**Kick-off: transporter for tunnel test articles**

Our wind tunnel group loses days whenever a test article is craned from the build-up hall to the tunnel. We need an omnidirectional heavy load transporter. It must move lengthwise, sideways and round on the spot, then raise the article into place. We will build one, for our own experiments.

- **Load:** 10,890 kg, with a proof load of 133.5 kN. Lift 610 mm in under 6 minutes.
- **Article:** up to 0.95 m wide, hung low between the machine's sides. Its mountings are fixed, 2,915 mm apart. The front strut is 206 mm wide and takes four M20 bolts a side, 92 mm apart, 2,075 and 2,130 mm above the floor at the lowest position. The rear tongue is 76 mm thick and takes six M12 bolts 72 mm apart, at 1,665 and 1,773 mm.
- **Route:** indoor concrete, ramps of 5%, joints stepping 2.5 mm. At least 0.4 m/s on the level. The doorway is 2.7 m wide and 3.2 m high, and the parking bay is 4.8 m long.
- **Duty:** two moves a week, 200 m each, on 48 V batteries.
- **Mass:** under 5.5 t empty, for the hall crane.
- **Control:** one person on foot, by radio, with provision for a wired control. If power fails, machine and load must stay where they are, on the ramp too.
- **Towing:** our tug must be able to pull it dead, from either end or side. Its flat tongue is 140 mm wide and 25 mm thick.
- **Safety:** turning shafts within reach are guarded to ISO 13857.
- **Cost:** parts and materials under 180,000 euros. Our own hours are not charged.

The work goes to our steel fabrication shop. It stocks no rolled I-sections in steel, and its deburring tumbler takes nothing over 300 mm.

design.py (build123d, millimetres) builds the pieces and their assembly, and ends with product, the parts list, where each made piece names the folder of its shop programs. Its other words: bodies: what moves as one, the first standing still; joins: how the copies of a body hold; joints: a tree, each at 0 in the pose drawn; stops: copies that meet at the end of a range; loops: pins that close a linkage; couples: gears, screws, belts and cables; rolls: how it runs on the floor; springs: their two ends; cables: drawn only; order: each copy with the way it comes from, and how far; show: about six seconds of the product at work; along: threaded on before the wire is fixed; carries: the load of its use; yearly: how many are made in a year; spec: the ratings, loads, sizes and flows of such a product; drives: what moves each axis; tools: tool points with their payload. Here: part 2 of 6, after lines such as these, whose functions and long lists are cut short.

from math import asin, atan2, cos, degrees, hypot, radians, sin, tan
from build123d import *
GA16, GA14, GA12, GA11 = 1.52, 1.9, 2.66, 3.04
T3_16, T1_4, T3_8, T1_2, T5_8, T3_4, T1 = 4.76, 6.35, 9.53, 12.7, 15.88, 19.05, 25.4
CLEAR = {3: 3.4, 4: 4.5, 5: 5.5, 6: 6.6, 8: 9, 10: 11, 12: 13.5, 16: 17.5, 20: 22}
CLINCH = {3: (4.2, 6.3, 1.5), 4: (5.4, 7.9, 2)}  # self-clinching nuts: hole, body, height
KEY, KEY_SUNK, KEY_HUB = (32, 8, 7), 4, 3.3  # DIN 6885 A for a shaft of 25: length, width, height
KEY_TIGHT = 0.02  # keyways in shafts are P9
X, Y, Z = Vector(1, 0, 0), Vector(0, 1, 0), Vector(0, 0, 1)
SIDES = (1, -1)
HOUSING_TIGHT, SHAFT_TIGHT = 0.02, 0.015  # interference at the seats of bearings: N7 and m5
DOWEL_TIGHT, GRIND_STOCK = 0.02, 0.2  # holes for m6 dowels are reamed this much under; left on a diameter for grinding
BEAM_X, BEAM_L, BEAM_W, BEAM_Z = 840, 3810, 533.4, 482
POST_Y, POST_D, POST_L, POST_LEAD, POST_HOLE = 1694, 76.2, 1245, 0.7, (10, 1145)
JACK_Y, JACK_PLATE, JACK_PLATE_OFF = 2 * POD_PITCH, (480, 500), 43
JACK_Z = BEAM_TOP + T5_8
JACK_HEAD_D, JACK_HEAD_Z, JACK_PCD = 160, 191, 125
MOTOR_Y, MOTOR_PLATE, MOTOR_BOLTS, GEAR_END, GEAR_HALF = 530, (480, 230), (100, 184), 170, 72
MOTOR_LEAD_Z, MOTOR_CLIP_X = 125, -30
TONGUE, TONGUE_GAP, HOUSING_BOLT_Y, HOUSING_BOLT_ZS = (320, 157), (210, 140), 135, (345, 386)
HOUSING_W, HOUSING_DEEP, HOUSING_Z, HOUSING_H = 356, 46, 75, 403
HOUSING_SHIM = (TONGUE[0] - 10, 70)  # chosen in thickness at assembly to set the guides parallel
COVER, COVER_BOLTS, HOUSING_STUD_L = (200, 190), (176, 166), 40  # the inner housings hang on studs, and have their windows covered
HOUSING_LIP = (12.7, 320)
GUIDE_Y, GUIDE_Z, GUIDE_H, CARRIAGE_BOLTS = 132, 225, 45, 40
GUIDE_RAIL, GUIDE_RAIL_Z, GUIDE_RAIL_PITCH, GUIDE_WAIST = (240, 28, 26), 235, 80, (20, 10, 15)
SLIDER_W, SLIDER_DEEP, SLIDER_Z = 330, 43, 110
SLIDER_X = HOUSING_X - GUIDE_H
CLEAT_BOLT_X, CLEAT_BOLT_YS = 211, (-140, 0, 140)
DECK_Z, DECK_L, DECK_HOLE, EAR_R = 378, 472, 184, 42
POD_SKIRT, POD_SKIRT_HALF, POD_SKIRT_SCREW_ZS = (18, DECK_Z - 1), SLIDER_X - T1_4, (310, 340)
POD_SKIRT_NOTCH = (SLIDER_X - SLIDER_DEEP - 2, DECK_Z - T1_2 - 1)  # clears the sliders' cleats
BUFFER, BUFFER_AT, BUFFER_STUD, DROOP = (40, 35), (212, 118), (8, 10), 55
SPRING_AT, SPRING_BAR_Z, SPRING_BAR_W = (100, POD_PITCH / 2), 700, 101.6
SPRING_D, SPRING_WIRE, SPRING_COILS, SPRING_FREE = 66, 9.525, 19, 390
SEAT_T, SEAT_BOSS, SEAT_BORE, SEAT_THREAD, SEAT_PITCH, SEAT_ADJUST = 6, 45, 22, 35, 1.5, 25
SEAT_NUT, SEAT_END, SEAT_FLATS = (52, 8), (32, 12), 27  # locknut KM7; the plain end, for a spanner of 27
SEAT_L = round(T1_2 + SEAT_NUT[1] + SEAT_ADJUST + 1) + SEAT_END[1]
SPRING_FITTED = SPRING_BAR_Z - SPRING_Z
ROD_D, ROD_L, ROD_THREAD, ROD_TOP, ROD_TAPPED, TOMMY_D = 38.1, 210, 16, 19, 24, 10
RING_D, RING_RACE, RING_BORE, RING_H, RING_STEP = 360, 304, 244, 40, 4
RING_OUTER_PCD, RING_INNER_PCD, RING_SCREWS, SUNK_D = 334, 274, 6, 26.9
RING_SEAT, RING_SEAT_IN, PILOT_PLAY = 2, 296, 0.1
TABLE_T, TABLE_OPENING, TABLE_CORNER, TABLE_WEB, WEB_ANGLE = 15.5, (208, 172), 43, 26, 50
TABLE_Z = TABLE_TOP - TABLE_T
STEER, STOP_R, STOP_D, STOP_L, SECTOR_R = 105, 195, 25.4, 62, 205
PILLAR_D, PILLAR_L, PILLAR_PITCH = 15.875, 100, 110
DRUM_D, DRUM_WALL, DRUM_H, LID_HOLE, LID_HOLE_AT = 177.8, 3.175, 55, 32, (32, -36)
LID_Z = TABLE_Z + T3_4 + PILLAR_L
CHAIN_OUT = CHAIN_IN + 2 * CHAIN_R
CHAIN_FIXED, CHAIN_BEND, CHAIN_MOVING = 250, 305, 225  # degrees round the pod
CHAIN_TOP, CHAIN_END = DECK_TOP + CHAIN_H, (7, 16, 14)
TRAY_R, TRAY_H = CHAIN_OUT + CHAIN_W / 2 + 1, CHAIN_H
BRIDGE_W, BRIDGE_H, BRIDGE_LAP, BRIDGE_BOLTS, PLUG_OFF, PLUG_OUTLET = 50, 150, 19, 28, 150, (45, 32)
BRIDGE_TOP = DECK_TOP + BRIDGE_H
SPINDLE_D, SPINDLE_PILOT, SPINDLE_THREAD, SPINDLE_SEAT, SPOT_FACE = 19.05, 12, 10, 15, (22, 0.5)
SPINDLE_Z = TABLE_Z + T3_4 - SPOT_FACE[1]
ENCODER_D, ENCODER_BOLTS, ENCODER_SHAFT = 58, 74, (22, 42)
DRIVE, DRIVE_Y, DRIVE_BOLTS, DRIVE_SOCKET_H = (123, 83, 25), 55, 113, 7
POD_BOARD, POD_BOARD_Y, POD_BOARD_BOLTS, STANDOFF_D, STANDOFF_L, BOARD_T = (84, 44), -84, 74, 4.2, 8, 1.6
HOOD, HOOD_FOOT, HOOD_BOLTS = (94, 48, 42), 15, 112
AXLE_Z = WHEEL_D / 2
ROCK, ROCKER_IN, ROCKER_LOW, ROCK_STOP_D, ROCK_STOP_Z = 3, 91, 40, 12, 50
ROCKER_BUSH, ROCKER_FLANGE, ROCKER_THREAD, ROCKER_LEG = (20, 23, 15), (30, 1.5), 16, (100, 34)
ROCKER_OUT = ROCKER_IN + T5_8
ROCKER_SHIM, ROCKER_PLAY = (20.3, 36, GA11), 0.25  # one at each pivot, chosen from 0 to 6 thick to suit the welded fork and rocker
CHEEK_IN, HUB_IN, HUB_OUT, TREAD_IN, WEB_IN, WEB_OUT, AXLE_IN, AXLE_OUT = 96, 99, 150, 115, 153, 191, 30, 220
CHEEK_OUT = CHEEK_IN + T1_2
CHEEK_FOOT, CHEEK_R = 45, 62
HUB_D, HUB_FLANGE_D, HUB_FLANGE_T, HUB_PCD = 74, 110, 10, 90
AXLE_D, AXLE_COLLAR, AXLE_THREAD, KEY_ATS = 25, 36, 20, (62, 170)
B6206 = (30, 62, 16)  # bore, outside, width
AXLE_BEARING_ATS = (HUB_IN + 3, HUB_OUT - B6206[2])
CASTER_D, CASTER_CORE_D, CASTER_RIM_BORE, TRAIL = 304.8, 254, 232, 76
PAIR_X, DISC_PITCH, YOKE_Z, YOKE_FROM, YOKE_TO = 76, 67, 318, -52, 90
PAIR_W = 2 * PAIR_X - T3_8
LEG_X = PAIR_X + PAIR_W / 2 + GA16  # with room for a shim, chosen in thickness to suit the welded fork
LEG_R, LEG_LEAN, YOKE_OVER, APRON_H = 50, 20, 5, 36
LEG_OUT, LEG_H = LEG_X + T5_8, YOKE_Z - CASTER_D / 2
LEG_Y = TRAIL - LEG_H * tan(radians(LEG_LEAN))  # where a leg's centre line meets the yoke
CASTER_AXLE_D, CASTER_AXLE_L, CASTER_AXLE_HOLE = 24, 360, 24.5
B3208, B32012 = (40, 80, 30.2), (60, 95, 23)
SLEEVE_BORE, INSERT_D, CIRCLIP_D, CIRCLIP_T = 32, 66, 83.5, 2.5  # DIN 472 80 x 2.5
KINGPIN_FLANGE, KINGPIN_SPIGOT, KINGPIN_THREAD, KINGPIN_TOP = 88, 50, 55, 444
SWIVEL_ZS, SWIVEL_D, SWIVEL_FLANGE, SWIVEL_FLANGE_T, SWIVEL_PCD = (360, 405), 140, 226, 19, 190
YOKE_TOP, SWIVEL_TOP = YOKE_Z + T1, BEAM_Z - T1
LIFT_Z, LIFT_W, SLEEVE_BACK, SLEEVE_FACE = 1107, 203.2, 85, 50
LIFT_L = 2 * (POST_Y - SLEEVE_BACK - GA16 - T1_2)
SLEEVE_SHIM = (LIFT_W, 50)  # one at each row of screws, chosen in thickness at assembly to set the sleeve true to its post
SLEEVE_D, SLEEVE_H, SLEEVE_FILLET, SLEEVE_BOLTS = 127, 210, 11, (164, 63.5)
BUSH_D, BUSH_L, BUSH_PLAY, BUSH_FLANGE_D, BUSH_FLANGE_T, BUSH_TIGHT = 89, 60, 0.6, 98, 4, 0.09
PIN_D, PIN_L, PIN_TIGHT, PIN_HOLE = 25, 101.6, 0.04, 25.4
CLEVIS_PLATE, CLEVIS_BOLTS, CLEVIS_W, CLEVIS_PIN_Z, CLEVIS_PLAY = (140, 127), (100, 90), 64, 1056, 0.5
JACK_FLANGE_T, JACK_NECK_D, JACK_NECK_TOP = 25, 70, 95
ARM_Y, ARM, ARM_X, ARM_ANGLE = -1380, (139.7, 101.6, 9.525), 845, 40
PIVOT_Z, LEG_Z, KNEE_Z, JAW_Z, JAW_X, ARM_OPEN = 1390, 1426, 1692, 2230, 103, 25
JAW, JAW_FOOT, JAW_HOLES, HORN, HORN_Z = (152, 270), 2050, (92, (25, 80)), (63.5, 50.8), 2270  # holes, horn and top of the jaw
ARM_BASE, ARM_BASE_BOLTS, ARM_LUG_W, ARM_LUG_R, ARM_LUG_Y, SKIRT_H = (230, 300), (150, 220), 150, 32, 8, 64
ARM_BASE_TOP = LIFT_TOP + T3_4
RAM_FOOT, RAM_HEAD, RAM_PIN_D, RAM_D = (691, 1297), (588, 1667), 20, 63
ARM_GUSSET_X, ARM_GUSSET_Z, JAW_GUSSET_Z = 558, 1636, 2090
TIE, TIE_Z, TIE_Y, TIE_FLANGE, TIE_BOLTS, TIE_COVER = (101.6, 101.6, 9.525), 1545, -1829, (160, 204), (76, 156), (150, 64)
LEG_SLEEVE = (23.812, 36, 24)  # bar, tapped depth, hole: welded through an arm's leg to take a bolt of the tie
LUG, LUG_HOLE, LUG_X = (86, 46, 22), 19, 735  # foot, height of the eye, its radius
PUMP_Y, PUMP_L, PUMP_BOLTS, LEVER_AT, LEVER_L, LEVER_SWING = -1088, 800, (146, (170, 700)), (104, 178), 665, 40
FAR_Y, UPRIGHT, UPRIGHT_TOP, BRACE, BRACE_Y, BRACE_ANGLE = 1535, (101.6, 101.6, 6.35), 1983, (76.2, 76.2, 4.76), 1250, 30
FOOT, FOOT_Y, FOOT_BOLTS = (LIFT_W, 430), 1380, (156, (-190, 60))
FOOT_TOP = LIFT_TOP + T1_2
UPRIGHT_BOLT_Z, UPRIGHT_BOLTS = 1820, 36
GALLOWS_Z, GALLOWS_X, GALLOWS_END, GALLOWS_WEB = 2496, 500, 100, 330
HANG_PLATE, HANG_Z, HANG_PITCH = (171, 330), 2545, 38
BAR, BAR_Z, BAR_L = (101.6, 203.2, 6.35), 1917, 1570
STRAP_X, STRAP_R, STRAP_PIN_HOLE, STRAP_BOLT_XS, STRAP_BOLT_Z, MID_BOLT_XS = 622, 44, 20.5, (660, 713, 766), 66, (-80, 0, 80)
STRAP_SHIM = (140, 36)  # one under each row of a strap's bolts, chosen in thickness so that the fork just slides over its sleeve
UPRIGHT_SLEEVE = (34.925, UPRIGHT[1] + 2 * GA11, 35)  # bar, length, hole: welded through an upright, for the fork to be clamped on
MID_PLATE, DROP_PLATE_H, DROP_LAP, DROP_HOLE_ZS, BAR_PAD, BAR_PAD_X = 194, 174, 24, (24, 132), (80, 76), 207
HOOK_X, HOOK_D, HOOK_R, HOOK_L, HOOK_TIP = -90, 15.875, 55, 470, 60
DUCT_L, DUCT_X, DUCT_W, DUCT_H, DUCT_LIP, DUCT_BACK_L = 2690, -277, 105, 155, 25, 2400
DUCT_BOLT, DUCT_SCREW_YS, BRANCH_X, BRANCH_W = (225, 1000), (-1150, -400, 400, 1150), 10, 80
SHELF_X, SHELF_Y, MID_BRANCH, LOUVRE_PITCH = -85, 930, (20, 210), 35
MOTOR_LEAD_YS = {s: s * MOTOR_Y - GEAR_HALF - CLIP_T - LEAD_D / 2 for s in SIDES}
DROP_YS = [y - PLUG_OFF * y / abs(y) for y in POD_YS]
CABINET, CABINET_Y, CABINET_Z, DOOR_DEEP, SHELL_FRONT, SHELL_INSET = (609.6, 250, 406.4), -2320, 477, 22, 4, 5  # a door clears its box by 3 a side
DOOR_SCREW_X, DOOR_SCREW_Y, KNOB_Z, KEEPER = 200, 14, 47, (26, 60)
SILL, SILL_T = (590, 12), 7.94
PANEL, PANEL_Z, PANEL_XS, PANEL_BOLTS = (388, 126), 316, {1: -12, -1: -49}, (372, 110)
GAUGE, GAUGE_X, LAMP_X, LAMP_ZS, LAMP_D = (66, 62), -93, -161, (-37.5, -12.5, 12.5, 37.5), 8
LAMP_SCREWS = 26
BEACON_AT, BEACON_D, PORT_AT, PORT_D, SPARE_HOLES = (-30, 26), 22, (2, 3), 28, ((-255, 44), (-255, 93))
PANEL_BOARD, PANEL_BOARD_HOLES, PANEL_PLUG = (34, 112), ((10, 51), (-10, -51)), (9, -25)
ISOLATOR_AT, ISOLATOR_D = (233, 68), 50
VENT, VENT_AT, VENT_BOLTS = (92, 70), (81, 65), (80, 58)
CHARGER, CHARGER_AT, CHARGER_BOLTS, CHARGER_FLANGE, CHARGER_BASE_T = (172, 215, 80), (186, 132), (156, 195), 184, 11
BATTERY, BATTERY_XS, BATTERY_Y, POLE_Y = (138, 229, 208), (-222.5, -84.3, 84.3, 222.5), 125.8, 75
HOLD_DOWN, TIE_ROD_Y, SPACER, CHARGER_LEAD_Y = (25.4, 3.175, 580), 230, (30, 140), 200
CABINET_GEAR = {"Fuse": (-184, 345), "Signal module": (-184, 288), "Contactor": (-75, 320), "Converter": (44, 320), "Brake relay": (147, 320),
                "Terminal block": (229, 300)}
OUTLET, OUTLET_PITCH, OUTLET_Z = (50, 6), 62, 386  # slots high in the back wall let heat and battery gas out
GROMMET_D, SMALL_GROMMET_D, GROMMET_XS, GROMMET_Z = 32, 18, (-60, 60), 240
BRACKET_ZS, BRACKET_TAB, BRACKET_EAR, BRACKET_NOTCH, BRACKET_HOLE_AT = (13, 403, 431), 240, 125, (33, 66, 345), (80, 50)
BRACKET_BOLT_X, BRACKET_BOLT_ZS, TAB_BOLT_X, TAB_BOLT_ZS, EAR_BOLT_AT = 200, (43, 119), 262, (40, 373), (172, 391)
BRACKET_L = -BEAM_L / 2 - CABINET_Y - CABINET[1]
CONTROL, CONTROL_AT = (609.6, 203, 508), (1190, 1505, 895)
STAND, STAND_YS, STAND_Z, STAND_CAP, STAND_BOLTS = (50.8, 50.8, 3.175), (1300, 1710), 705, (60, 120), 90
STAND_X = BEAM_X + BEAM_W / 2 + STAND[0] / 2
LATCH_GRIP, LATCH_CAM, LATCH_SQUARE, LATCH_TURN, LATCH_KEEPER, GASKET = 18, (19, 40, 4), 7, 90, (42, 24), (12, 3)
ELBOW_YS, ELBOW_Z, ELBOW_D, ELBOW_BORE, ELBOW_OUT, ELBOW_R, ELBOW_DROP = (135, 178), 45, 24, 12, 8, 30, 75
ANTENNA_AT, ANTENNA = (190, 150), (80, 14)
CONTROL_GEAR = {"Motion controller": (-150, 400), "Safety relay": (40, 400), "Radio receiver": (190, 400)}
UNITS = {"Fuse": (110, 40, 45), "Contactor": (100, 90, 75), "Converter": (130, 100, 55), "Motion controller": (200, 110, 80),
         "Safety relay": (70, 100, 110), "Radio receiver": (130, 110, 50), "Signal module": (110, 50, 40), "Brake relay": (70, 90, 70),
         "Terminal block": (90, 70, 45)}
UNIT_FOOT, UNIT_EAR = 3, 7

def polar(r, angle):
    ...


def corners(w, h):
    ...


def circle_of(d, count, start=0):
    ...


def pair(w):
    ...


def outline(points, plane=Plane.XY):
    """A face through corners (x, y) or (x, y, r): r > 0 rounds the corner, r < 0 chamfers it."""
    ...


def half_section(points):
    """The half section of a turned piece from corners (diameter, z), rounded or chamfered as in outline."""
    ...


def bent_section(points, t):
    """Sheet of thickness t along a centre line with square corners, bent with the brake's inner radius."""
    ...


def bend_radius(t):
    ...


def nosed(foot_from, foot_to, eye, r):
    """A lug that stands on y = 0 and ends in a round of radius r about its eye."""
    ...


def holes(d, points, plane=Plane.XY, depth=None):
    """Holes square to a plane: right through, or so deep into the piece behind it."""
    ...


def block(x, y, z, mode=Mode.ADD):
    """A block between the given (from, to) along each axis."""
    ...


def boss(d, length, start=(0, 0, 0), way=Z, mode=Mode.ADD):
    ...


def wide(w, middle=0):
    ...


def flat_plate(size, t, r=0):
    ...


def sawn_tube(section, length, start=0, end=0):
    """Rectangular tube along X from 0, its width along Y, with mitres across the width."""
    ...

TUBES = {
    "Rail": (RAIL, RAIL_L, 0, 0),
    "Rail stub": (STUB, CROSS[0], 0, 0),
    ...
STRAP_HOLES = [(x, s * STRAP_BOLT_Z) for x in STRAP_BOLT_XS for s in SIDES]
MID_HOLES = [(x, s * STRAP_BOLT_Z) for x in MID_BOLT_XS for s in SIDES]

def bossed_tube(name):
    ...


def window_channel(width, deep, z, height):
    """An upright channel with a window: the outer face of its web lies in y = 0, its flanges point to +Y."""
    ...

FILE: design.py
CARRIAGE_HOLES = [(s * GUIDE_Y + x, GUIDE_Z + z) for s in SIDES for x, z in corners(CARRIAGE_BOLTS, CARRIAGE_BOLTS)]
HOUSING_HOLES = [(s * HOUSING_BOLT_Y, z) for s in SIDES for z in HOUSING_BOLT_ZS]


def make_guide_housing():
    with BuildPart() as housing:
        add(window_channel(HOUSING_W, HOUSING_DEEP, HOUSING_Z, HOUSING_H))
        holes(CLEAR[8], CARRIAGE_HOLES, Plane.XZ, T1_4)
        holes(CLEAR[12], HOUSING_HOLES, Plane.XZ, T1_4)
    return housing.part


def make_inner_housing():
    with BuildPart() as housing:
        add(make_guide_housing())
        holes(6, [(x, GUIDE_Z + z) for x, z in corners(*COVER_BOLTS)], Plane.XZ, T1_4)
    return housing.part


def make_window_cover():
    with BuildPart() as cover:
        add(flat_plate(COVER, T3_16, 8))
        holes(CLEAR[6], corners(*COVER_BOLTS))
    return cover.part


def make_housing_lip():
    with BuildPart() as lip:
        boss(*HOUSING_LIP)
    return lip.part


def make_housing_shim():
    with BuildPart() as shim:
        with Locations((0, sum(HOUSING_BOLT_ZS) / 2)):
            add(flat_plate(HOUSING_SHIM, GA16, 4))
        holes(CLEAR[12], HOUSING_HOLES)
    return shim.part


GUIDE_RAIL_HOLES = [(k * GUIDE_RAIL_PITCH, 0) for k in (-1, 0, 1)]
SLIDER_HOLES = [(s * GUIDE_Y, GUIDE_RAIL_Z + z) for s in SIDES for z, _ in GUIDE_RAIL_HOLES]


def make_slider():
    with BuildPart() as slider:
        add(window_channel(SLIDER_W, SLIDER_DEEP, SLIDER_Z, DECK_Z - SLIDER_Z))
        holes(CLEAR[8], SLIDER_HOLES, Plane.XZ, T1_4)
        holes(CLEAR[4], [(0, z) for z in POD_SKIRT_SCREW_ZS], Plane.XZ, T1_4)
    return slider.part


CLEAT_BOLTS = [(CLEAT_BOLT_X, y) for y in CLEAT_BOLT_YS]


def make_slider_cleat():
    """Welded into the top of a slider, and screwed under the deck once the ring's seat is milled."""
    web, edge, half, r = SLIDER_X - T1_4, SLIDER_X - SLIDER_DEEP, SLIDER_W / 2 - T1_4, bend_radius(T1_4) + 1
    with BuildPart() as cleat:
        extrude(outline([(edge, -half), (web, -half, r), (web, half, r), (edge, half)]), T1_2)
        holes(CLEAR[12], CLEAT_BOLTS)
    return cleat.part


SPRING_SPOTS = [(s * SPRING_AT[0], s * SPRING_AT[1]) for s in SIDES]
CHAIN_SCREW = polar(CHAIN_OUT, CHAIN_FIXED - 7)
DECK_CLAMPS = corners(340, 400)  # for the screws that hold the deck on the mill
PILLAR_SPOTS = circle_of(PILLAR_PITCH, 2, WEB_ANGLE)
BUFFER_SPOTS = [(s * BUFFER_AT[0], s * BUFFER_AT[1]) for s in SIDES]
SUNK_SPOTS = circle_of(RING_OUTER_PCD, RING_SCREWS) + [(0, STOP_R)]


def make_deck():
    """The slewing ring's seat is milled in the bare plate. Sliders, bridge and stop pin are screwed on, and the thin tray is only tacked, 40 from the seat."""
    with BuildPart() as deck:
        with BuildSketch():
            RectangleRounded(2 * SLIDER_X, DECK_L, 20)
            for x, y in SPRING_SPOTS:
                with Locations((x, y / 2)):
                    SlotCenterToCenter(abs(y), 2 * EAR_R, rotation=90)
        extrude(amount=T1_2)
        with BuildSketch():
            Circle((RING_D + PILOT_PLAY) / 2)
            Circle(RING_SEAT_IN / 2, mode=Mode.SUBTRACT)
        extrude(amount=RING_SEAT, mode=Mode.SUBTRACT)
        holes(DECK_HOLE, [(0, 0)])
        holes(SEAT_THREAD, SPRING_SPOTS)
        with Locations(*[(x, y, T1_2) for x, y in SUNK_SPOTS]):
            CounterSinkHole(CLEAR[12] / 2, SUNK_D / 2, counter_sink_angle=90)
        holes(12, [(s * x, y) for s in SIDES for x, y in CLEAT_BOLTS])
        holes(BUFFER_STUD[0], BUFFER_SPOTS)
        for s in SIDES:
            holes(6, pair(BRIDGE_BOLTS), Plane((0, s * DECK_L / 2, T1_2 / 2), X, Y * s), 18)
        holes(CLEAR[6], DECK_CLAMPS)
        holes(5, [CHAIN_SCREW])
    return deck.part


def make_stop_pin():
    with BuildPart() as pin:
        boss(STOP_D, STOP_L, way=-Z)
        holes(12, [(0, 0)], depth=28)
    return pin.part


def make_chain_tray():
    with BuildPart() as tray:
        with BuildSketch():
            Circle(TRAY_R + GA14)
            Circle(TRAY_R, mode=Mode.SUBTRACT)
        extrude(amount=TRAY_H)
    return tray.part


def make_pod_skirt():
    """Eight flats, bent in two halves and welded. Two of them lie against the sliders."""
    t, (foot, top), (side, under) = GA16, POD_SKIRT, POD_SKIRT_NOTCH
    octagon = lambda half, r: outline([(*polar(half / cos(radians(22.5)), 22.5 + 45 * k), r) for k in range(8)], Plane.XY.offset(foot))
    with BuildPart() as skirt:
        extrude(octagon(POD_SKIRT_HALF, 2 * t), top - foot)
        extrude(octagon(POD_SKIRT_HALF - t, t), top - foot, mode=Mode.SUBTRACT)
        for s in SIDES:
            block((s * side, s * DECK_L), wide(DECK_L), (under, DECK_Z), Mode.SUBTRACT)
        holes(CLINCH[4][0], [(0, z) for z in POD_SKIRT_SCREW_ZS], Plane.YZ)
    return skirt.part


def make_encoder_bridge():
    """Its legs are screwed to the deck's edges."""
    half, top = (DECK_L + T3_16) / 2, BRIDGE_H - T3_16 / 2
    with BuildPart() as bridge:
        extrude(Plane.XZ * bent_section([(-half, -BRIDGE_LAP), (-half, top), (half, top), (half, -BRIDGE_LAP)], T3_16), BRIDGE_W / 2, both=True)
        holes(CLEAR[6], [(y, -T1_2 / 2) for y, _ in pair(BRIDGE_BOLTS)], Plane.YZ)
        holes(SPINDLE_D + 4, [(0, 0)])
        holes(PORT_D + 0.5, [(-PLUG_OFF, 0)])
        holes(3, pair(ENCODER_BOLTS))
    return bridge.part


def make_spring():
    with BuildPart() as spring:
        boss(SPRING_D, SPRING_FITTED)
        holes(SPRING_D - 2 * SPRING_WIRE, [(0, 0)])
    return spring.part


def make_spring_seat():
    """Screws up through the deck's ear to raise the spring's preload. Its lower end meets the nut that ends the droop."""
    (end, flats), root = SEAT_END, SEAT_THREAD - 2.4
    with BuildPart() as seat:
        revolve(half_section([
            (SEAT_BORE, -SEAT_L, -0.5), (end, -SEAT_L, -0.5), (end, flats - SEAT_L), (SEAT_THREAD, flats - SEAT_L, -1), (SEAT_THREAD, -3), (root, -3), (root, 0),
            (SPRING_D, 0, -0.5), (SPRING_D, SEAT_T, -0.5), (SEAT_BOSS, SEAT_T), (SEAT_BOSS, 2 * SEAT_T, -1.5), (SEAT_BORE, 2 * SEAT_T, -0.5)]))
        for s in SIDES:
            block(wide(end), (s * SEAT_FLATS / 2, s * end), (-SEAT_L, flats - SEAT_L - 1), Mode.SUBTRACT)
    return seat.part


ROD_SHOULDER = -ROD_L


def make_spring_rod():
    """Guides its spring. It clears the seat at full rise, however far that is wound up."""
    with BuildPart() as rod:
        revolve(half_section([(0, ROD_SHOULDER), (ROD_D, ROD_SHOULDER, -4), (ROD_D, 0, -0.5),
                              (13, 0), (13, 3), (ROD_THREAD, 3), (ROD_THREAD, ROD_TOP, -1.5), (0, ROD_TOP)]))
        boss(ROD_THREAD, ROD_TAPPED + 10, (0, 0, ROD_SHOULDER), mode=Mode.SUBTRACT)
        holes(TOMMY_D, [(0, ROD_SHOULDER + 70)], Plane.XZ)  # for a tommy bar
    return rod.part


def make_turntable():
    """The ring's seat and spigot and the spindle's bore and face are cut in one set-up, after welding."""
    half = 180 - STEER - degrees(asin(STOP_D / 2 / STOP_R))  # the sector's edges meet the stop pin
    with BuildPart() as table:
        with BuildSketch():
            with BuildLine():
                rim = CenterArc((0, 0), SECTOR_R, 270 - half, 2 * half)
                Polyline(rim @ 1, (0, 0), rim @ 0)
            make_face()
            Circle(RING_RACE / 2)
        extrude(amount=TABLE_T)
        boss(RING_BORE - PILOT_PLAY, T3_4)
        with BuildSketch():
            RectangleRounded(*TABLE_OPENING, TABLE_CORNER)
            Rectangle(RING_D, TABLE_WEB, rotation=WEB_ANGLE, mode=Mode.SUBTRACT)
        extrude(amount=T3_4, mode=Mode.SUBTRACT)
        holes(CLEAR[12], circle_of(RING_INNER_PCD, RING_SCREWS))
        holes(CLEAR[8], PILLAR_SPOTS)
        holes(SPINDLE_PILOT, [(0, 0)])
        holes(SPOT_FACE[0], [(0, 0)], Plane.XY.offset(T3_4), SPOT_FACE[1])
    return table.part


def make_rocker_leg():
    (foot, nose), pivot = ROCKER_LEG, AXLE_Z - TABLE_Z
    with BuildPart() as leg:
        extrude(nosed(-foot / 2, foot / 2, (0, pivot), nose), T5_8, dir=Z)
        holes(ROCKER_BUSH[1] - DOWEL_TIGHT, [(0, pivot)])
        holes(ROCK_STOP_D - DOWEL_TIGHT, [(0, pivot + ROCK_STOP_Z)])
    return leg.part


def make_rocker_plate():
    """The sides of its slot meet the leg's dowel at the ends of the rocker's swing."""
    slot = ROCK_STOP_D / 2 + ROCK_STOP_Z * sin(radians(ROCK))
    side = [(CHEEK_IN, -ROCKER_LOW), (CHEEK_IN, CHEEK_R), (slot, CHEEK_R, -4), (slot, ROCK_STOP_Z - 10, 4)]
    with BuildPart() as plate:
        extrude(outline(side + [(-x, *rest) for x, *rest in side[::-1]]), T5_8)
        holes(ROCKER_THREAD, [(0, 0)])
    return plate.part


def make_cheek():
    side = [(CHEEK_FOOT, -CHEEK_R, 40), (ROCKER_OUT, -ROCKER_LOW), (ROCKER_OUT, CHEEK_R)]
    with BuildPart() as cheek:
        extrude(outline(side + [(-x, *rest) for x, *rest in side[::-1]]), T1_2)
        holes(HUB_D + 0.4, [(0, 0)])
        holes(CLEAR[8], circle_of(HUB_PCD, 4, 45))
    return cheek.part


def make_rocker_shim():
    return make_ring(*ROCKER_SHIM)


def make_lid_pillar():
    with BuildPart() as pillar:
        boss(PILLAR_D, PILLAR_L)
        for top in (24, PILLAR_L):
            holes(8, [(0, 0)], Plane.XY.offset(top), 24)
    return pillar.part


def make_drum():
    """Hangs under its lid. The cable chain winds on it, and it keeps the chain off the motors' leads."""
    with BuildPart() as drum:
        boss(DRUM_D, DRUM_H, way=-Z)
        holes(DRUM_D - 2 * DRUM_WALL, [(0, 0)])
        boss(4, DRUM_D, (0, 0, CHAIN_TOP + CHAIN_END[2] / 2 - LID_Z), -X, Mode.SUBTRACT)
    return drum.part


LID_NUTS = [(x, DRIVE_Y) for x, _ in pair(DRIVE_BOLTS)]
HOOD_SCREWS = [(x, POD_BOARD_Y) for x, _ in pair(HOOD_BOLTS)]
LID_HOLES = [(s * LID_HOLE_AT[0], LID_HOLE_AT[1]) for s in SIDES]


def make_drum_lid():
    with BuildPart() as lid:
        with BuildSketch():
            Circle(DECK_HOLE / 2)
            with Locations((0, DRIVE_Y)):
                RectangleRounded(*DRIVE[:2], 5)
            with Locations((0, POD_BOARD_Y)):
                RectangleRounded(HOOD[0] + 2 * HOOD_FOOT, HOOD[1], 5)
        extrude(amount=GA11)
        holes(SPINDLE_D + 3, [(0, 0)])
        holes(LID_HOLE, LID_HOLES)
        holes(CLEAR[8], pair(PILLAR_PITCH))
        holes(CLINCH[4][0], LID_NUTS)
        holes(STANDOFF_D, [(x, POD_BOARD_Y) for x, _ in pair(POD_BOARD_BOLTS)])
        holes(4, HOOD_SCREWS)
    return lid.part


def make_board_hood():
    """Roofs the pod's board, and comes off upward to reach its plugs."""
    (w, length, h), t = HOOD, GA16
    side = [(w / 2 + HOOD_FOOT, t / 2), ((w - t) / 2, t / 2), ((w - t) / 2, h - t / 2)]
    with BuildPart() as hood:
        extrude(Plane.XZ * bent_section(side + [(-x, z) for x, z in side[::-1]], t), length / 2, both=True)
        holes(CLEAR[4], pair(HOOD_BOLTS))
    return hood.part


def make_encoder_spindle():
    """Its nut draws the pilot into a press fit, up to the shoulder, so that it stands on the steering axis and can't turn."""
    pilot, seat, neck = SPINDLE_PILOT + DOWEL_TIGHT, SPINDLE_SEAT - 0.02, TABLE_Z + 3 - SPINDLE_Z
    step, top, end = BRIDGE_TOP - 8 - SPINDLE_Z, BRIDGE_TOP + ENCODER_SHAFT[1] - SPINDLE_Z, neck - 20
    with BuildPart() as spindle:
        revolve(half_section([
            (0, end), (SPINDLE_THREAD, end, -1), (SPINDLE_THREAD, neck - 3), (7.7, neck - 3), (7.7, neck), (pilot, neck, -0.5), (pilot, 0),
            (SPINDLE_D, 0, -0.3), (SPINDLE_D, step, -0.5), (seat, step), (seat, top, -1), (0, top)]))
    return spindle.part


def make_pod_board():
    with BuildPart() as board:
        add(flat_plate(POD_BOARD, BOARD_T))
        holes(3.2, pair(POD_BOARD_BOLTS))
    return board.part


def make_axle_hub():
    seat, (inner, outer), flange = B6206[1] - HOUSING_TIGHT, AXLE_BEARING_ATS, CHEEK_OUT + HUB_FLANGE_T
    with BuildPart() as hub:
        revolve(half_section([
            (seat, HUB_IN, -0.5), (HUB_D, HUB_IN, -0.5), (HUB_D, CHEEK_OUT), (HUB_FLANGE_D, CHEEK_OUT, -0.5), (HUB_FLANGE_D, flange, -0.5),
            (HUB_D, flange), (HUB_D, HUB_OUT, -0.5), (seat, HUB_OUT, -0.5), (seat, outer), (seat - 6, outer),
            (seat - 6, inner + B6206[2]), (seat, inner + B6206[2])]))
        holes(CLEAR[8], circle_of(HUB_PCD, 4, 45))
    return hub.part


def make_axle():
    seat, keyed, shoulder = B6206[0] + SHAFT_TIGHT, AXLE_D - 0.03, WEB_OUT - 3
    with BuildPart() as axle:
        revolve(half_section([
            (0, AXLE_IN), (keyed, AXLE_IN, -1), (keyed, HUB_IN), (AXLE_COLLAR, HUB_IN, -0.3), (AXLE_COLLAR, AXLE_BEARING_ATS[0], -0.3),
            (seat, AXLE_BEARING_ATS[0]), (seat, WEB_IN - 0.5, -0.5), (keyed, WEB_IN - 0.5), (keyed, shoulder, -0.5),
            (16.4, shoulder), (16.4, shoulder + 4), (AXLE_THREAD, shoulder + 4), (AXLE_THREAD, AXLE_OUT, -1.8), (0, AXLE_OUT)]))
        with BuildSketch(Plane.YZ.offset(AXLE_D / 2 - KEY_SUNK)):
            with Locations(*[(0, z) for z in KEY_ATS]):
                SlotOverall(KEY[0], KEY[1] - KEY_TIGHT, rotation=90)
        extrude(amount=KEY[2], mode=Mode.SUBTRACT)
    return axle.part


def axle_ring(start, end):
    bore = B6206[0] + 0.2
    with BuildPart() as spacer:
        revolve(half_section([(bore, start), (AXLE_COLLAR + 2, start), (AXLE_COLLAR + 2, end), (bore, end)]))
    return spacer.part


def make_axle_spacer():
    return axle_ring(HUB_OUT, WEB_IN)


def make_bearing_spacer():
    """Carries the wheel nut's force from one inner ring to the other, past the balls. It is faced to match the hub's land."""
    return axle_ring(AXLE_BEARING_ATS[0] + B6206[2], AXLE_BEARING_ATS[1])


# ================================================================ casters
def make_yoke():
    with BuildPart() as yoke:
        with Locations((0, (YOKE_FROM + YOKE_TO) / 2)):
            add(flat_plate((2 * (LEG_OUT + YOKE_OVER), YOKE_TO - YOKE_FROM), T1, 4))
        holes(KINGPIN_SPIGOT + 2, [(0, 0)])
    return yoke.part

def caster_leg(t, r):
    """A leaning strap of even width, with a round end about the axle."""
    axle, half = (TRAIL, -LEG_H), r / cos(radians(LEG_LEAN))
    with BuildPart() as leg:
        extrude(nosed(LEG_Y - half, LEG_Y + half, axle, r), t, dir=Z)
        holes(CASTER_AXLE_HOLE, [axle])
    return leg.part


def make_outer_leg():
    return caster_leg(T5_8, LEG_R)


def make_middle_leg():
    return caster_leg(T3_8, LEG_R - T3_8)


def make_yoke_apron():
    """Ties the three legs together under the yoke's front edge, flush with the outer two."""
    return flat_plate((2 * LEG_X, APRON_H), T3_8)


def make_axle_shim():
    return make_ring(CASTER_AXLE_D + 1, INSERT_D, GA16)


def make_kingpin():
    seat, flange, neck = B32012[0], YOKE_TOP + 12, SWIVEL_ZS[1] + B32012[2] - 4
    with BuildPart() as pin:
        revolve(half_section([
            (0, YOKE_TOP - 15), (KINGPIN_SPIGOT, YOKE_TOP - 15, -1), (KINGPIN_SPIGOT, YOKE_TOP), (KINGPIN_FLANGE, YOKE_TOP), (KINGPIN_FLANGE, flange, -1),
            (seat + 12, flange), (seat + 12, SWIVEL_ZS[0], -0.5), (seat, SWIVEL_ZS[0]), (seat, neck, -1), (KINGPIN_THREAD - 3, neck),
            (KINGPIN_THREAD - 3, neck + 4), (KINGPIN_THREAD, neck + 4), (KINGPIN_THREAD, KINGPIN_TOP, -1.5), (0, KINGPIN_TOP)]))
    return pin.part


def make_kingpin_spacer():
    """Faced at assembly to leave the taper bearings 0.05 of end play."""
    bore, foot = B32012[0] + 0.2, SWIVEL_ZS[0] + B32012[2]
    with BuildPart() as spacer:
        revolve(half_section([(bore, foot), (bore + 9, foot), (bore + 9, SWIVEL_ZS[1]), (bore, SWIVEL_ZS[1])]))
    return spacer.part


def make_swivel_hub():
    seat, foot, under, (lower, upper) = B32012[1] - HOUSING_TIGHT, SWIVEL_ZS[0] - 2, SWIVEL_TOP - SWIVEL_FLANGE_T, SWIVEL_ZS
    with BuildPart() as hub:
        revolve(half_section([
            (seat, foot, -1), (SWIVEL_D, foot, -1), (SWIVEL_D, under, 4), (SWIVEL_FLANGE, under, -1), (SWIVEL_FLANGE, SWIVEL_TOP, -1),
            (seat, SWIVEL_TOP, -1), (seat, upper), (seat - 10, upper), (seat - 10, lower + B32012[2]), (seat, lower + B32012[2])]))
        holes(CLEAR[16], circle_of(SWIVEL_PCD, 4, 45))
    return hub.part


COLLAR_END, BEARING_END = (DISC_PITCH - B3208[2]) / 2, (DISC_PITCH + B3208[2]) / 2


def make_wheel_sleeve():
    seat, end = B3208[0] + SHAFT_TIGHT, BEARING_END - 0.5
    with BuildPart() as sleeve:
        revolve(half_section([
            (SLEEVE_BORE, -end, -0.5), (seat, -end, -0.5), (seat, -COLLAR_END), (seat + 10, -COLLAR_END, -0.5),
            (seat + 10, COLLAR_END, -0.5), (seat, COLLAR_END), (seat, end, -0.5), (SLEEVE_BORE, end, -0.5)]))
    return sleeve.part


def make_hub_insert():
    bore, spigot, start = CASTER_AXLE_D + 0.3, SLEEVE_BORE - 0.06, BEARING_END - 20
    with BuildPart() as insert:
        revolve(half_section([
            (bore, start), (spigot, start, -0.5), (spigot, BEARING_END), (B3208[0] + 10, BEARING_END, -0.5), (B3208[0] + 10, BEARING_END + 4),
            (INSERT_D, BEARING_END + 4, -0.5), (INSERT_D, PAIR_W / 2, -0.5), (bore, PAIR_W / 2, -1)]))
    return insert.part


# ================================================================ lift frame
def make_top_flange():
    with BuildPart() as flange:
        add(flat_plate((LIFT_W, LIFT_L), T1_2))
        holes(CLEAR[12], [(x, ARM_Y + y) for x, y in corners(*ARM_BASE_BOLTS)])
        holes(8, [(s * PUMP_BOLTS[0] / 2, PUMP_Y + y) for s, y in zip(SIDES, PUMP_BOLTS[1])])
        holes(12, [(s * FOOT_BOLTS[0] / 2, FOOT_Y + y) for s in SIDES for y in FOOT_BOLTS[1]])
    return flange.part


def make_bottom_flange():
    with BuildPart() as flange:
        add(flat_plate((LIFT_W, LIFT_L), T1_2))
        holes(CLEAR[12], [(x, s * JACK_Y + y) for s in SIDES for x, y in corners(*CLEVIS_BOLTS)])
    return flange.part


def make_lift_web():
    return flat_plate((LIFT_L, LIFT_W - 2 * T1_2), T3_8)


SLEEVE_HOLES = [(s * SLEEVE_BOLTS[0] / 2, k * SLEEVE_BOLTS[1]) for s in SIDES for k in (-1, 0, 1)]


def make_end_plate():
    with BuildPart() as plate:
        add(flat_plate((LIFT_W, LIFT_W), T1_2))
        holes(CLEAR[10], SLEEVE_HOLES)
    return plate.part


def make_sleeve_shim():
    with BuildPart() as shim:
        add(flat_plate(SLEEVE_SHIM, GA16, 4))
        holes(CLEAR[10], pair(SLEEVE_BOLTS[0]))
    return shim.part


def make_guide_sleeve():
    r, half, end = SLEEVE_D / 2, LIFT_W / 2, SLEEVE_H / 2
    with BuildPart() as sleeve:
        extrude(outline([(half, SLEEVE_BACK), (-half, SLEEVE_BACK), (-half, SLEEVE_FACE), (-r, SLEEVE_FACE, SLEEVE_FILLET), (-r, -r, r),
                         (r, -r, r), (r, SLEEVE_FACE, SLEEVE_FILLET), (half, SLEEVE_FACE)]), end, both=True)
        holes(BUSH_D, [(0, 0)])
        for s in SIDES:
            holes(BUSH_FLANGE_D + 1, [(0, 0)], Plane((0, 0, s * end), z_dir=Z * s), BUSH_FLANGE_T)
        holes(CLEAR[10], SLEEVE_HOLES, Plane.XZ)
        holes(6, [(0, 0)], Plane.XZ.offset(r), r)  # grease nipple
    return sleeve.part


def make_guide_bush():
    bore, d, under = POST_D + BUSH_PLAY, BUSH_D + BUSH_TIGHT, BUSH_L - BUSH_FLANGE_T
    with BuildPart() as bush:
        revolve(half_section([(bore, 0, -2), (d, 0, -1), (d, under), (BUSH_FLANGE_D, under), (BUSH_FLANGE_D, BUSH_L, -0.5), (bore, BUSH_L, -3)]))
    return bush.part


def make_jack_head():
    """A flange with a stout round neck, which takes the lift beam's pin."""
    with BuildPart() as head:
        revolve(half_section([(0, 0), (JACK_HEAD_D, 0, -1), (JACK_HEAD_D, JACK_FLANGE_T, -1), (JACK_NECK_D, JACK_FLANGE_T, 5),
                              (JACK_NECK_D, JACK_NECK_TOP, -2), (0, JACK_NECK_TOP)]))
        holes(PIN_D, [(0, CLEVIS_PIN_Z - JACK_Z - JACK_HEAD_Z)], Plane.XZ)
        with Locations(*[(*spot, JACK_FLANGE_T) for spot in circle_of(JACK_PCD, 4, 45)]):
            CounterSinkHole(CLEAR[12] / 2, SUNK_D / 2, counter_sink_angle=90)
    return head.part


def make_clevis_plate():
    with BuildPart() as plate:
        add(flat_plate(CLEVIS_PLATE, T1_2, 8))
        holes(12, corners(*CLEVIS_BOLTS))
    return plate.part


def make_clevis_cheek():
    pin = (0, CLEVIS_PIN_Z - LIFT_Z + T1_2)
    with BuildPart() as cheek:
        extrude(nosed(-CLEVIS_W / 2, CLEVIS_W / 2, pin, 30), T5_8, dir=Z)
        holes(PIN_HOLE, [pin])
    return cheek.part


def make_pivot_pin(stock=0):
    d, end = PIN_D + PIN_TIGHT + stock, PIN_L / 2
    with BuildPart() as pin:
        revolve(half_section([(0, -end), (d, -end, -1), (d, end, -1), (0, end)]))
    return pin.part


def make_arm_base():
    with BuildPart() as base:
        add(flat_plate(ARM_BASE, T3_4))
        holes(CLEAR[12], corners(*ARM_BASE_BOLTS))
    return base.part


def make_arm_skirt():
    return flat_plate((ARM_BASE[1], SKIRT_H), T1_2)


def make_arm_lug():
    eye = (0, PIVOT_Z - ARM_BASE_TOP)
    with BuildPart() as lug:
        extrude(nosed(-ARM_LUG_W / 2, ARM_LUG_W / 2, eye, ARM_LUG_R), T1, dir=Z)
        holes(PIN_D, [eye])
    return lug.part


SKIRT_X = BEAM_X - ARM_BASE[0] / 2


def make_ram_lug():
    eye = (0, SKIRT_X - RAM_FOOT[0])
    with BuildPart() as lug:
        extrude(nosed(-28, 28, eye, 24), T3_4, dir=Z)
        holes(RAM_PIN_D - DOWEL_TIGHT, [eye])
    return lug.part


def make_arm_cheek():
    half, top = ARM[0] / 2, LEG_Z - PIVOT_Z
    with BuildPart() as cheek:
        extrude(outline([(-half, top), (-half, -8, 70), (0, -62, 45), (half, -8, 70), (half, top)]), T5_8)
        holes(PIN_HOLE, [(0, 0)])
    return cheek.part


def make_arm_leg():
    with BuildPart() as leg:
        add(sawn_tube(*TUBES["Arm leg"]))
        holes(LEG_SLEEVE[2], [(TIE_Z - LEG_Z + z, x) for x, z in corners(*TIE_BOLTS)])
    return leg.part


def make_leg_sleeve():
    with BuildPart() as sleeve:
        boss(LEG_SLEEVE[0], ARM[1], way=-Z)
        holes(16, [(0, 0)], depth=LEG_SLEEVE[1])
    return sleeve.part


def make_arm_slope():
    return sawn_tube(*TUBES["Arm slope"])


def make_arm_neck():
    return sawn_tube(*TUBES["Arm neck"])


def make_jaw():
    with BuildPart() as jaw:
        with Locations((0, JAW[1] / 2)):
            add(flat_plate(JAW, T1, 8))
        holes(CLEAR[20], [(s * JAW_HOLES[0] / 2, z) for s in SIDES for z in JAW_HOLES[1]])  # for the test article's strut
    return jaw.part


def make_jaw_horn():
    """The two horns butt over the article's strut and make an arch of the arms: at full load they press with 26 kN, and tie and arms
    stay under 150 MPa. Their faces are tall enough to meet with one arm a degree off."""
    with BuildPart() as horn:
        block((0, JAW_X), wide(HORN[0]), wide(HORN[1]))
    return horn.part


def under_arm(x):
    """The height of the sloping arm's underside."""
    return KNEE_Z + (ARM_X - x) * tan(radians(ARM_ANGLE)) - ARM[0] / 2 / cos(radians(ARM_ANGLE))


def make_arm_gusset():
    leg = ARM_X - ARM[0] / 2
    with BuildPart() as gusset:
        extrude(outline([(ARM_GUSSET_X, ARM_GUSSET_Z, 10), (leg, ARM_GUSSET_Z), (leg, under_arm(leg)), (ARM_GUSSET_X, under_arm(ARM_GUSSET_X))]), T3_4)
        holes(RAM_PIN_D - DOWEL_TIGHT, [RAM_HEAD])
    return gusset.part


def make_jaw_gusset():
    face, neck = JAW_X + T1, JAW_Z - ARM[0] / 2
    reach = [ARM_X - (z - under_arm(ARM_X)) / tan(radians(ARM_ANGLE)) for z in (JAW_GUSSET_Z, neck)]
    with BuildPart() as gusset:
        extrude(outline([(face, JAW_GUSSET_Z), (reach[0], JAW_GUSSET_Z), (reach[1], neck), (face, neck)]), T1_2)
    return gusset.part


def make_tie_middle():
    return sawn_tube(*TUBES["Tie middle"])


def make_tie_end():
    return sawn_tube(*TUBES["Tie end"])


def make_tie_flange():
    with BuildPart() as flange:
        add(flat_plate(TIE_FLANGE, T3_4, 4))
        holes(CLEAR[16], corners(*TIE_BOLTS))
    return flange.part


def make_tie_cover():
    """Lies over a mitre of the tie."""
    (length, w), way = TIE_COVER, Vector(*polar(1, 22.5))
    across, knee = Z.cross(way) * (w / 2), w / 2 / way.X
    side = [(*tuple(way * length + across * s)[:2], 6) for s in (-1, 1)]
    with BuildPart() as cover:
        extrude(outline([(0, -knee), *side, (0, knee), *[(-x, y, r) for x, y, r in side[::-1]]]), T1_4)
    return cover.part


def make_lifting_lug():
    with BuildPart() as lug:
        extrude(nosed(-LUG[0] / 2, LUG[0] / 2, (0, LUG[1]), LUG[2]), T1_2, dir=Z)
        holes(LUG_HOLE, [(0, LUG[1])])
    return lug.part


def make_upright_foot():
    with BuildPart() as foot:
        add(flat_plate(FOOT, T1_2, 6))
        holes(CLEAR[12], [(s * FOOT_BOLTS[0] / 2, y) for s in SIDES for y in FOOT_BOLTS[1]])
    return foot.part


def upright(name):
    with BuildPart() as tube:
        add(sawn_tube(*TUBES[name]))
        holes(UPRIGHT_SLEEVE[2], [(BAR_Z - FOOT_TOP, 0)])
        holes(12, [(UPRIGHT_BOLT_Z - FOOT_TOP, s * UPRIGHT_BOLTS / 2) for s in SIDES], Plane.XY.offset(UPRIGHT[2] - UPRIGHT[1] / 2), UPRIGHT[2])
    return tube.part


def make_upright():
    return upright("Upright")


def make_gallows_post():
    return upright("Gallows post")


def make_upright_sleeve():
    return make_ring(STRAP_PIN_HOLE, *UPRIGHT_SLEEVE[:2])


def make_gallows_slope():
    return sawn_tube(*TUBES["Gallows slope"])


def make_gallows_arm():
    return sawn_tube(*TUBES["Gallows arm"])


def make_gallows_web():
    with BuildPart() as web:
        extrude(outline([(0, 0), (0, -GALLOWS_WEB / 3), (GALLOWS_WEB, GALLOWS_WEB * 2 / 3), (GALLOWS_WEB * 0.9, GALLOWS_WEB * 0.9)]), T3_8)
    return web.part


def make_hanging_plate():
    with BuildPart() as plate:
        add(flat_plate(HANG_PLATE, T1_2, 14))
        holes(16.5, [((k - 1.5) * HANG_PITCH, 24 - HANG_PLATE[1] / 2) for k in range(4)])
    return plate.part


def make_tube_cap():
    return flat_plate((UPRIGHT[0] - 4, UPRIGHT[1] - 4), T1_4, 11)


def make_brace():
    return sawn_tube(*TUBES["Brace"])


def make_cross_bar():
    return bossed_tube("Cross bar")


def make_bar_strap():
    half, nose = BAR[1] / 2, BEAM_X + STRAP_R * 1.4
    with BuildPart() as strap:
        extrude(outline([(STRAP_X, -half, 8), (nose - half, -half, 20), (nose, 0, STRAP_R), (nose - half, half, 20), (STRAP_X, half, 8)]), T3_8)
        holes(CLEAR[12], STRAP_HOLES)
        holes(STRAP_PIN_HOLE, [(BEAM_X, 0)])
    return strap.part


def make_strap_shim():
    with BuildPart() as shim:
        add(flat_plate(STRAP_SHIM, GA11, 4))
        holes(CLEAR[12], [(x - STRAP_BOLT_XS[1], 0) for x in STRAP_BOLT_XS])
    return shim.part


def make_middle_plate():
    half, top = MID_PLATE / 2, BAR[1] / 2
    with BuildPart() as plate:
        with BuildSketch():
            add(outline([(-half, -top - DROP_LAP), (half, -top - DROP_LAP), (half, top, 6), (-half, top, 6)]))
            with Locations((0, top)):
                add(nosed(-LUG[0] / 2, LUG[0] / 2, (0, 33), LUG[2]))
        extrude(amount=T1_2, dir=Z)
        holes(CLEAR[12], MID_HOLES)
        holes(LUG_HOLE, [(0, top + 33)])
    return plate.part


def make_drop_plate():
    half = MID_PLATE / 2
    with BuildPart() as plate:
        extrude(outline([(-half, 0, 24), (half, 0, 24), (half, DROP_PLATE_H), (-half, DROP_PLATE_H)]), T1_2)
        holes(CLEAR[12], [(x * 0.9, z) for x in MID_BOLT_XS for z in DROP_HOLE_ZS])
    return plate.part


def make_bar_pad():
    return flat_plate(BAR_PAD, T1_2, 4)


def make_coil_hook():
    with BuildPart() as hook:
        with BuildLine(Plane.YZ):
            Line((0, 0), (0, -HOOK_L))
            CenterArc((HOOK_R, -HOOK_L), HOOK_R, 180, 180)
            Line((2 * HOOK_R, -HOOK_L), (2 * HOOK_R, HOOK_TIP - HOOK_L))
        with BuildSketch():
            Circle(HOOK_D / 2)
        sweep()
    return hook.part


# ================================================================ wireways
def make_duct_trough():
    """Half the wireway's length, with a bolt hole toward each end."""
    t = GA14
    with BuildPart() as trough:
        extrude(Plane.XZ * bent_section([(t / 2, DUCT_H), (t / 2, t / 2), (DUCT_W + 6, t / 2)], t), DUCT_L / 4, both=True)
        holes(CLEAR[6], [(-DUCT_BOLT[0] - DUCT_X, s * (DUCT_BOLT[1] - DUCT_L / 4)) for s in SIDES])
    return trough.part


DROP_PORTS = [(y, DUCT_H / 2) for y in DROP_YS]
MOTOR_PORTS = {s: (y, MOTOR_LEAD_Z) for s, y in MOTOR_LEAD_YS.items()}


def make_duct_back():
    t = GA14
    with BuildPart() as back:
        extrude(Plane.XZ * bent_section([(-t / 2, t), (-t / 2, DUCT_H - t / 2), (DUCT_LIP, DUCT_H - t / 2)], t), DUCT_BACK_L / 2, both=True)
        holes(GROMMET_D, [*DROP_PORTS, *MOTOR_PORTS.values()], Plane.YZ)
        holes(CLINCH[4][0], [(DUCT_LIP - 10, y) for y in DUCT_SCREW_YS])
    return back.part


def make_duct_end():
    t, w = GA14, BRANCH_X - DUCT_X
    with BuildPart() as end:
        extrude(bent_section([(0, t / 2), (w - t / 2, t / 2), (w - t / 2, -BRANCH_W)], t), DUCT_H / 2, both=True)
    return end.part


def make_duct_lid():
    end, edge = DUCT_L / 2 + GA14, DUCT_X + DUCT_W + DUCT_LIP
    branch = [(DUCT_X, end), (BRANCH_X, end), (BRANCH_X, end - BRANCH_W), (SHELF_X, end - BRANCH_W), (SHELF_X, SHELF_Y), (edge, SHELF_Y)]
    over, under = wide(MID_BRANCH[1], MOTOR_Y)[::-1]
    middle = [(edge, over), (MID_BRANCH[0], over), (MID_BRANCH[0], under), (edge, under)]
    with BuildPart() as lid:
        extrude(outline(branch + middle + [(x, -y) for x, y in branch[::-1]]), GA14)
        with BuildSketch():
            with Locations(*[(BRANCH_X - 24 - k * LOUVRE_PITCH, s * (end - BRANCH_W / 2)) for s in SIDES for k in range(5)]):
                SlotOverall(BRANCH_W - 26, 10, rotation=90)
            with Locations(*[(SHELF_X - 16 - k * 28, s * (SHELF_Y + 160)) for s in SIDES for k in range(2)]):
                SlotOverall(260, 10, rotation=90)
            with Locations(*[(MID_BRANCH[0] - 24 - k * LOUVRE_PITCH, MOTOR_Y) for k in range(4)]):
                SlotOverall(MID_BRANCH[1] - 50, 10, rotation=90)
        extrude(amount=GA14, mode=Mode.SUBTRACT)
        holes(CLEAR[4], [(edge - 10, y) for y in DUCT_SCREW_YS])
    return lid.part


# ================================================================ enclosures: the origin is the middle of the door's lower front edge, +Y leads in
def shell_sizes(size):
    """Half the inner width, the underside and the top of an enclosure's shell. A cabinet's cover lies on it, the hinged door clears it."""
    return size[0] / 2 - SHELL_INSET - GA12, SHELL_INSET, size[2] - (SHELL_INSET if size == CONTROL else GA14)


def enclosure_shell(size):
    (half, bottom, top), t, back = shell_sizes(size), GA12, size[1] - GA12 / 2
    with BuildPart() as shell:
        section = [(SHELL_FRONT, bottom + t / 2), (back, bottom + t / 2), (back, top - t / 2), (SHELL_FRONT, top - t / 2)]
        extrude(Plane.YZ * bent_section(section, t), half, both=True)
    return shell.part


def enclosure_side(size):
    _, bottom, top = shell_sizes(size)
    with BuildPart() as side:
        extrude(outline([(SHELL_FRONT, bottom), (size[1], bottom, 2 * GA12), (size[1], top, 2 * GA12), (SHELL_FRONT, top)]), GA12)
    return side.part


def enclosure_door(size):
    """A pan with four returns, open at the corners."""
    t, (w, _, h) = GA14, size
    x, corner = (w - t) / 2, 2 * t + 0.6
    with BuildPart() as door:
        extrude(Plane.XY.offset(corner) * bent_section([(-x, DOOR_DEEP), (-x, t / 2), (x, t / 2), (x, DOOR_DEEP)], t), h - 2 * corner)
        returns = [(DOOR_DEEP, t / 2), (t / 2, t / 2), (t / 2, h - t / 2), (DOOR_DEEP, h - t / 2)]
        extrude(Plane.YZ * bent_section(returns, t), w / 2 - corner, both=True)
    return door.part


FLOOR_Z = shell_sizes(CABINET)[1] + GA12
HOLD_DOWN_Y = BATTERY_Y + BATTERY[1] / 2 + HOLD_DOWN[1] + 0.3
TAB_HOLES = [(s * TAB_BOLT_X, z) for s in SIDES for z in TAB_BOLT_ZS]
DOOR_SCREWS = [(s * DOOR_SCREW_X, DOOR_SCREW_Y) for s in SIDES]


def unit_holes(name, x, z):
    return [(x + s * (UNITS[name][0] / 2 - UNIT_EAR), z) for s in SIDES]


def charger_holes(side):
    return [(side * CHARGER_AT[0] + x, CHARGER_AT[1] + y) for x, y in corners(*CHARGER_BOLTS)]


def make_cabinet_shell():
    with BuildPart() as shell:
        add(enclosure_shell(CABINET))
        floor = Plane.XY.offset(FLOOR_Z)
        holes(5, charger_holes(1) + charger_holes(-1), floor, GA12)
        holes(CLEAR[8], [(0, TIE_ROD_Y)], floor, GA12)
        holes(SMALL_GROMMET_D, [(0, CHARGER_LEAD_Y)], floor, GA12)
        holes(ISOLATOR_D + 1, [ISOLATOR_AT], Plane.XY.offset(CABINET[2]), 10)
        holes(CLINCH[4][0], DOOR_SCREWS, Plane.XY.offset(CABINET[2]), 10)
        holes(CLEAR[10], TAB_HOLES, Plane.XZ)
        holes(GROMMET_D, [(x, GROMMET_Z) for x in GROMMET_XS], Plane.XZ)
        holes(CLINCH[4][0], [h for name, spot in CABINET_GEAR.items() for h in unit_holes(name, *spot)], Plane.XZ)
        with BuildSketch(Plane.XZ):
            with Locations((0, OUTLET_Z)), GridLocations(OUTLET_PITCH, 0, 7, 1):
                SlotOverall(*OUTLET)
        extrude(amount=-CABINET[1], mode=Mode.SUBTRACT)
    return shell.part


def make_cabinet_side():
    with BuildPart() as side:
        add(enclosure_side(CABINET))
        with BuildSketch():
            with Locations(VENT_AT):
                RectangleRounded(VENT[0] - 26, VENT[1] - 22, 5)
        extrude(amount=GA12, mode=Mode.SUBTRACT)
        holes(CLINCH[3][0], [(VENT_AT[0] + x, VENT_AT[1] + z) for x, z in corners(*VENT_BOLTS)])
    return side.part


PANEL_HOLES = corners(*PANEL_BOLTS) + [(-30, s * PANEL_BOLTS[1] / 2) for s in SIDES]
LAMP_SCREW_SPOTS = [(LAMP_X + x, z) for z in LAMP_ZS for x, _ in pair(LAMP_SCREWS)]


def cabinet_door(side):
    with BuildPart() as door:
        add(enclosure_door(CABINET))
        holes(CLEAR[4], DOOR_SCREWS, Plane.XY.offset(CABINET[2]), GA14)
        holes(CLEAR[8], [(0, KNOB_Z)], Plane.XZ, GA14)
        with BuildSketch(Plane.XZ):
            with Locations((PANEL_XS[side], PANEL_Z)):
                RectangleRounded(PANEL[0] - 28, PANEL[1] - 30, 4)
                with Locations((LAMP_X, 0)):
                    RectangleRounded(PANEL_BOARD[0] + 4, PANEL_BOARD[1] + 4, 2)
        extrude(amount=-GA14, mode=Mode.SUBTRACT)
        holes(CLINCH[3][0], [(PANEL_XS[side] + x, PANEL_Z + z) for x, z in PANEL_HOLES], Plane.XZ, GA14)
        if side > 0:
            holes(9, SPARE_HOLES, Plane.XZ, GA14)
    return door.part


def make_right_door():
    return cabinet_door(1)


def make_left_door():
    return cabinet_door(-1)


def panel(fitting_at, fitting_d):
    with BuildPart() as plate:
        with BuildSketch():
            RectangleRounded(*PANEL, 4)
            with Locations((GAUGE_X, 0)):
                Rectangle(GAUGE[0] - 6, GAUGE[1] - 6, mode=Mode.SUBTRACT)
        extrude(amount=GA16)
        holes(LAMP_D, [(LAMP_X, z) for z in LAMP_ZS])
        holes(STANDOFF_D, [(LAMP_X + x, z) for x, z in PANEL_BOARD_HOLES])
        holes(3, LAMP_SCREW_SPOTS)
        holes(fitting_d + 0.5, [fitting_at])
        holes(CLEAR[3], PANEL_HOLES)
    return plate.part


def make_right_panel():
    return panel(BEACON_AT, BEACON_D)


def make_left_panel():
    return panel(PORT_AT, PORT_D)


def make_panel_board():
    with BuildPart() as board:
        add(flat_plate(PANEL_BOARD, BOARD_T))
        holes(3.2, PANEL_BOARD_HOLES)
    return board.part


def make_sill():
    """The bar behind a door's lower edge: it stops the batteries, and its tab takes the door's knob."""
    half = [(SILL[0] / 2, 0), (SILL[0] / 2, SILL[1]), (KEEPER[0] / 2, SILL[1], 6), (KEEPER[0] / 2, KEEPER[1], 6)]
    with BuildPart() as sill:
        extrude(outline(half + [(-x, *rest) for x, *rest in half[::-1]]), SILL_T)
        holes(8, [(0, KNOB_Z - FLOOR_Z)])
    return sill.part


def make_battery_spacer():
    return flat_plate(SPACER, T3_8, 5)


def make_hold_down():
    w, wall, length = HOLD_DOWN
    with BuildPart() as angle:
        extrude(outline([(0, 0), (w, 0), (w, wall), (wall, wall), (wall, w), (0, w)], Plane.YZ), length / 2, both=True)
        holes(CLEAR[8], [(0, HOLD_DOWN_Y - TIE_ROD_Y)])
    return angle.part


def make_right_bracket():
    t, (low, shoulder, top), (notch, notch_low, notch_top) = T1_4, BRACKET_ZS, BRACKET_NOTCH
    web, back, bend = CABINET[0] / 2 - t / 2, BRACKET_L - t / 2, bend_radius(T1_4) + T1_4
    with BuildPart() as bracket:
        extrude(Plane.XY.offset(low) * bent_section([(BRACKET_TAB, t / 2), (web, t / 2), (web, back), (BRACKET_EAR, back)], t), top - low)
        slope = [(0, shoulder), (notch, shoulder), (BRACKET_L - bend, top), (0, top)]
        window = [(0, notch_low), (notch, notch_low, 6), (notch, notch_top, 6), (0, notch_top)]
        for cut in (slope, window):
            extrude(outline(cut, Plane.YZ), CABINET[0], mode=Mode.SUBTRACT)
        extrude(outline([(BRACKET_EAR, top - 75), (BRACKET_EAR + 22, top), (BRACKET_EAR, top)], Plane.XZ), -BRACKET_L, mode=Mode.SUBTRACT)
        holes(CLEAR[10], [(TAB_BOLT_X, z) for z in TAB_BOLT_ZS], Plane.XZ, t)
        holes(CLEAR[10], [BRACKET_HOLE_AT], Plane.YZ)
        holes(CLEAR[12], [EAR_BOLT_AT] + [(BRACKET_BOLT_X, z) for z in BRACKET_BOLT_ZS], Plane.XZ)
    return bracket.part


def make_left_bracket():
    with BuildPart() as bracket:
        add(make_right_bracket())
        mirror(about=Plane.YZ, mode=Mode.REPLACE)
    return bracket.part


CONTROL_FEET = [(y - CONTROL_AT[1] + s * STAND_BOLTS / 2, CONTROL_AT[0] - STAND_X) for y in STAND_YS for s in SIDES]
ELBOW_SPOTS = [(y, ELBOW_Z) for y in ELBOW_YS]


def make_control_shell():
    with BuildPart() as shell:
        add(enclosure_shell(CONTROL))
        holes(CLEAR[8], CONTROL_FEET, Plane.XY.offset(FLOOR_Z), GA12)
        holes(BEACON_D + 0.5, [ANTENNA_AT], Plane.XY.offset(CONTROL[2]), 10)
        holes(CLINCH[4][0], [h for name, spot in CONTROL_GEAR.items() for h in unit_holes(name, *spot)], Plane.XZ)
    return shell.part


def make_control_side():
    return enclosure_side(CONTROL)


def make_hinge_side():
    with BuildPart() as side:
        add(enclosure_side(CONTROL))
        holes(BEACON_D + 0.5, ELBOW_SPOTS)
    return side.part


def make_door_keeper():
    return flat_plate(LATCH_KEEPER, T3_16, 2)
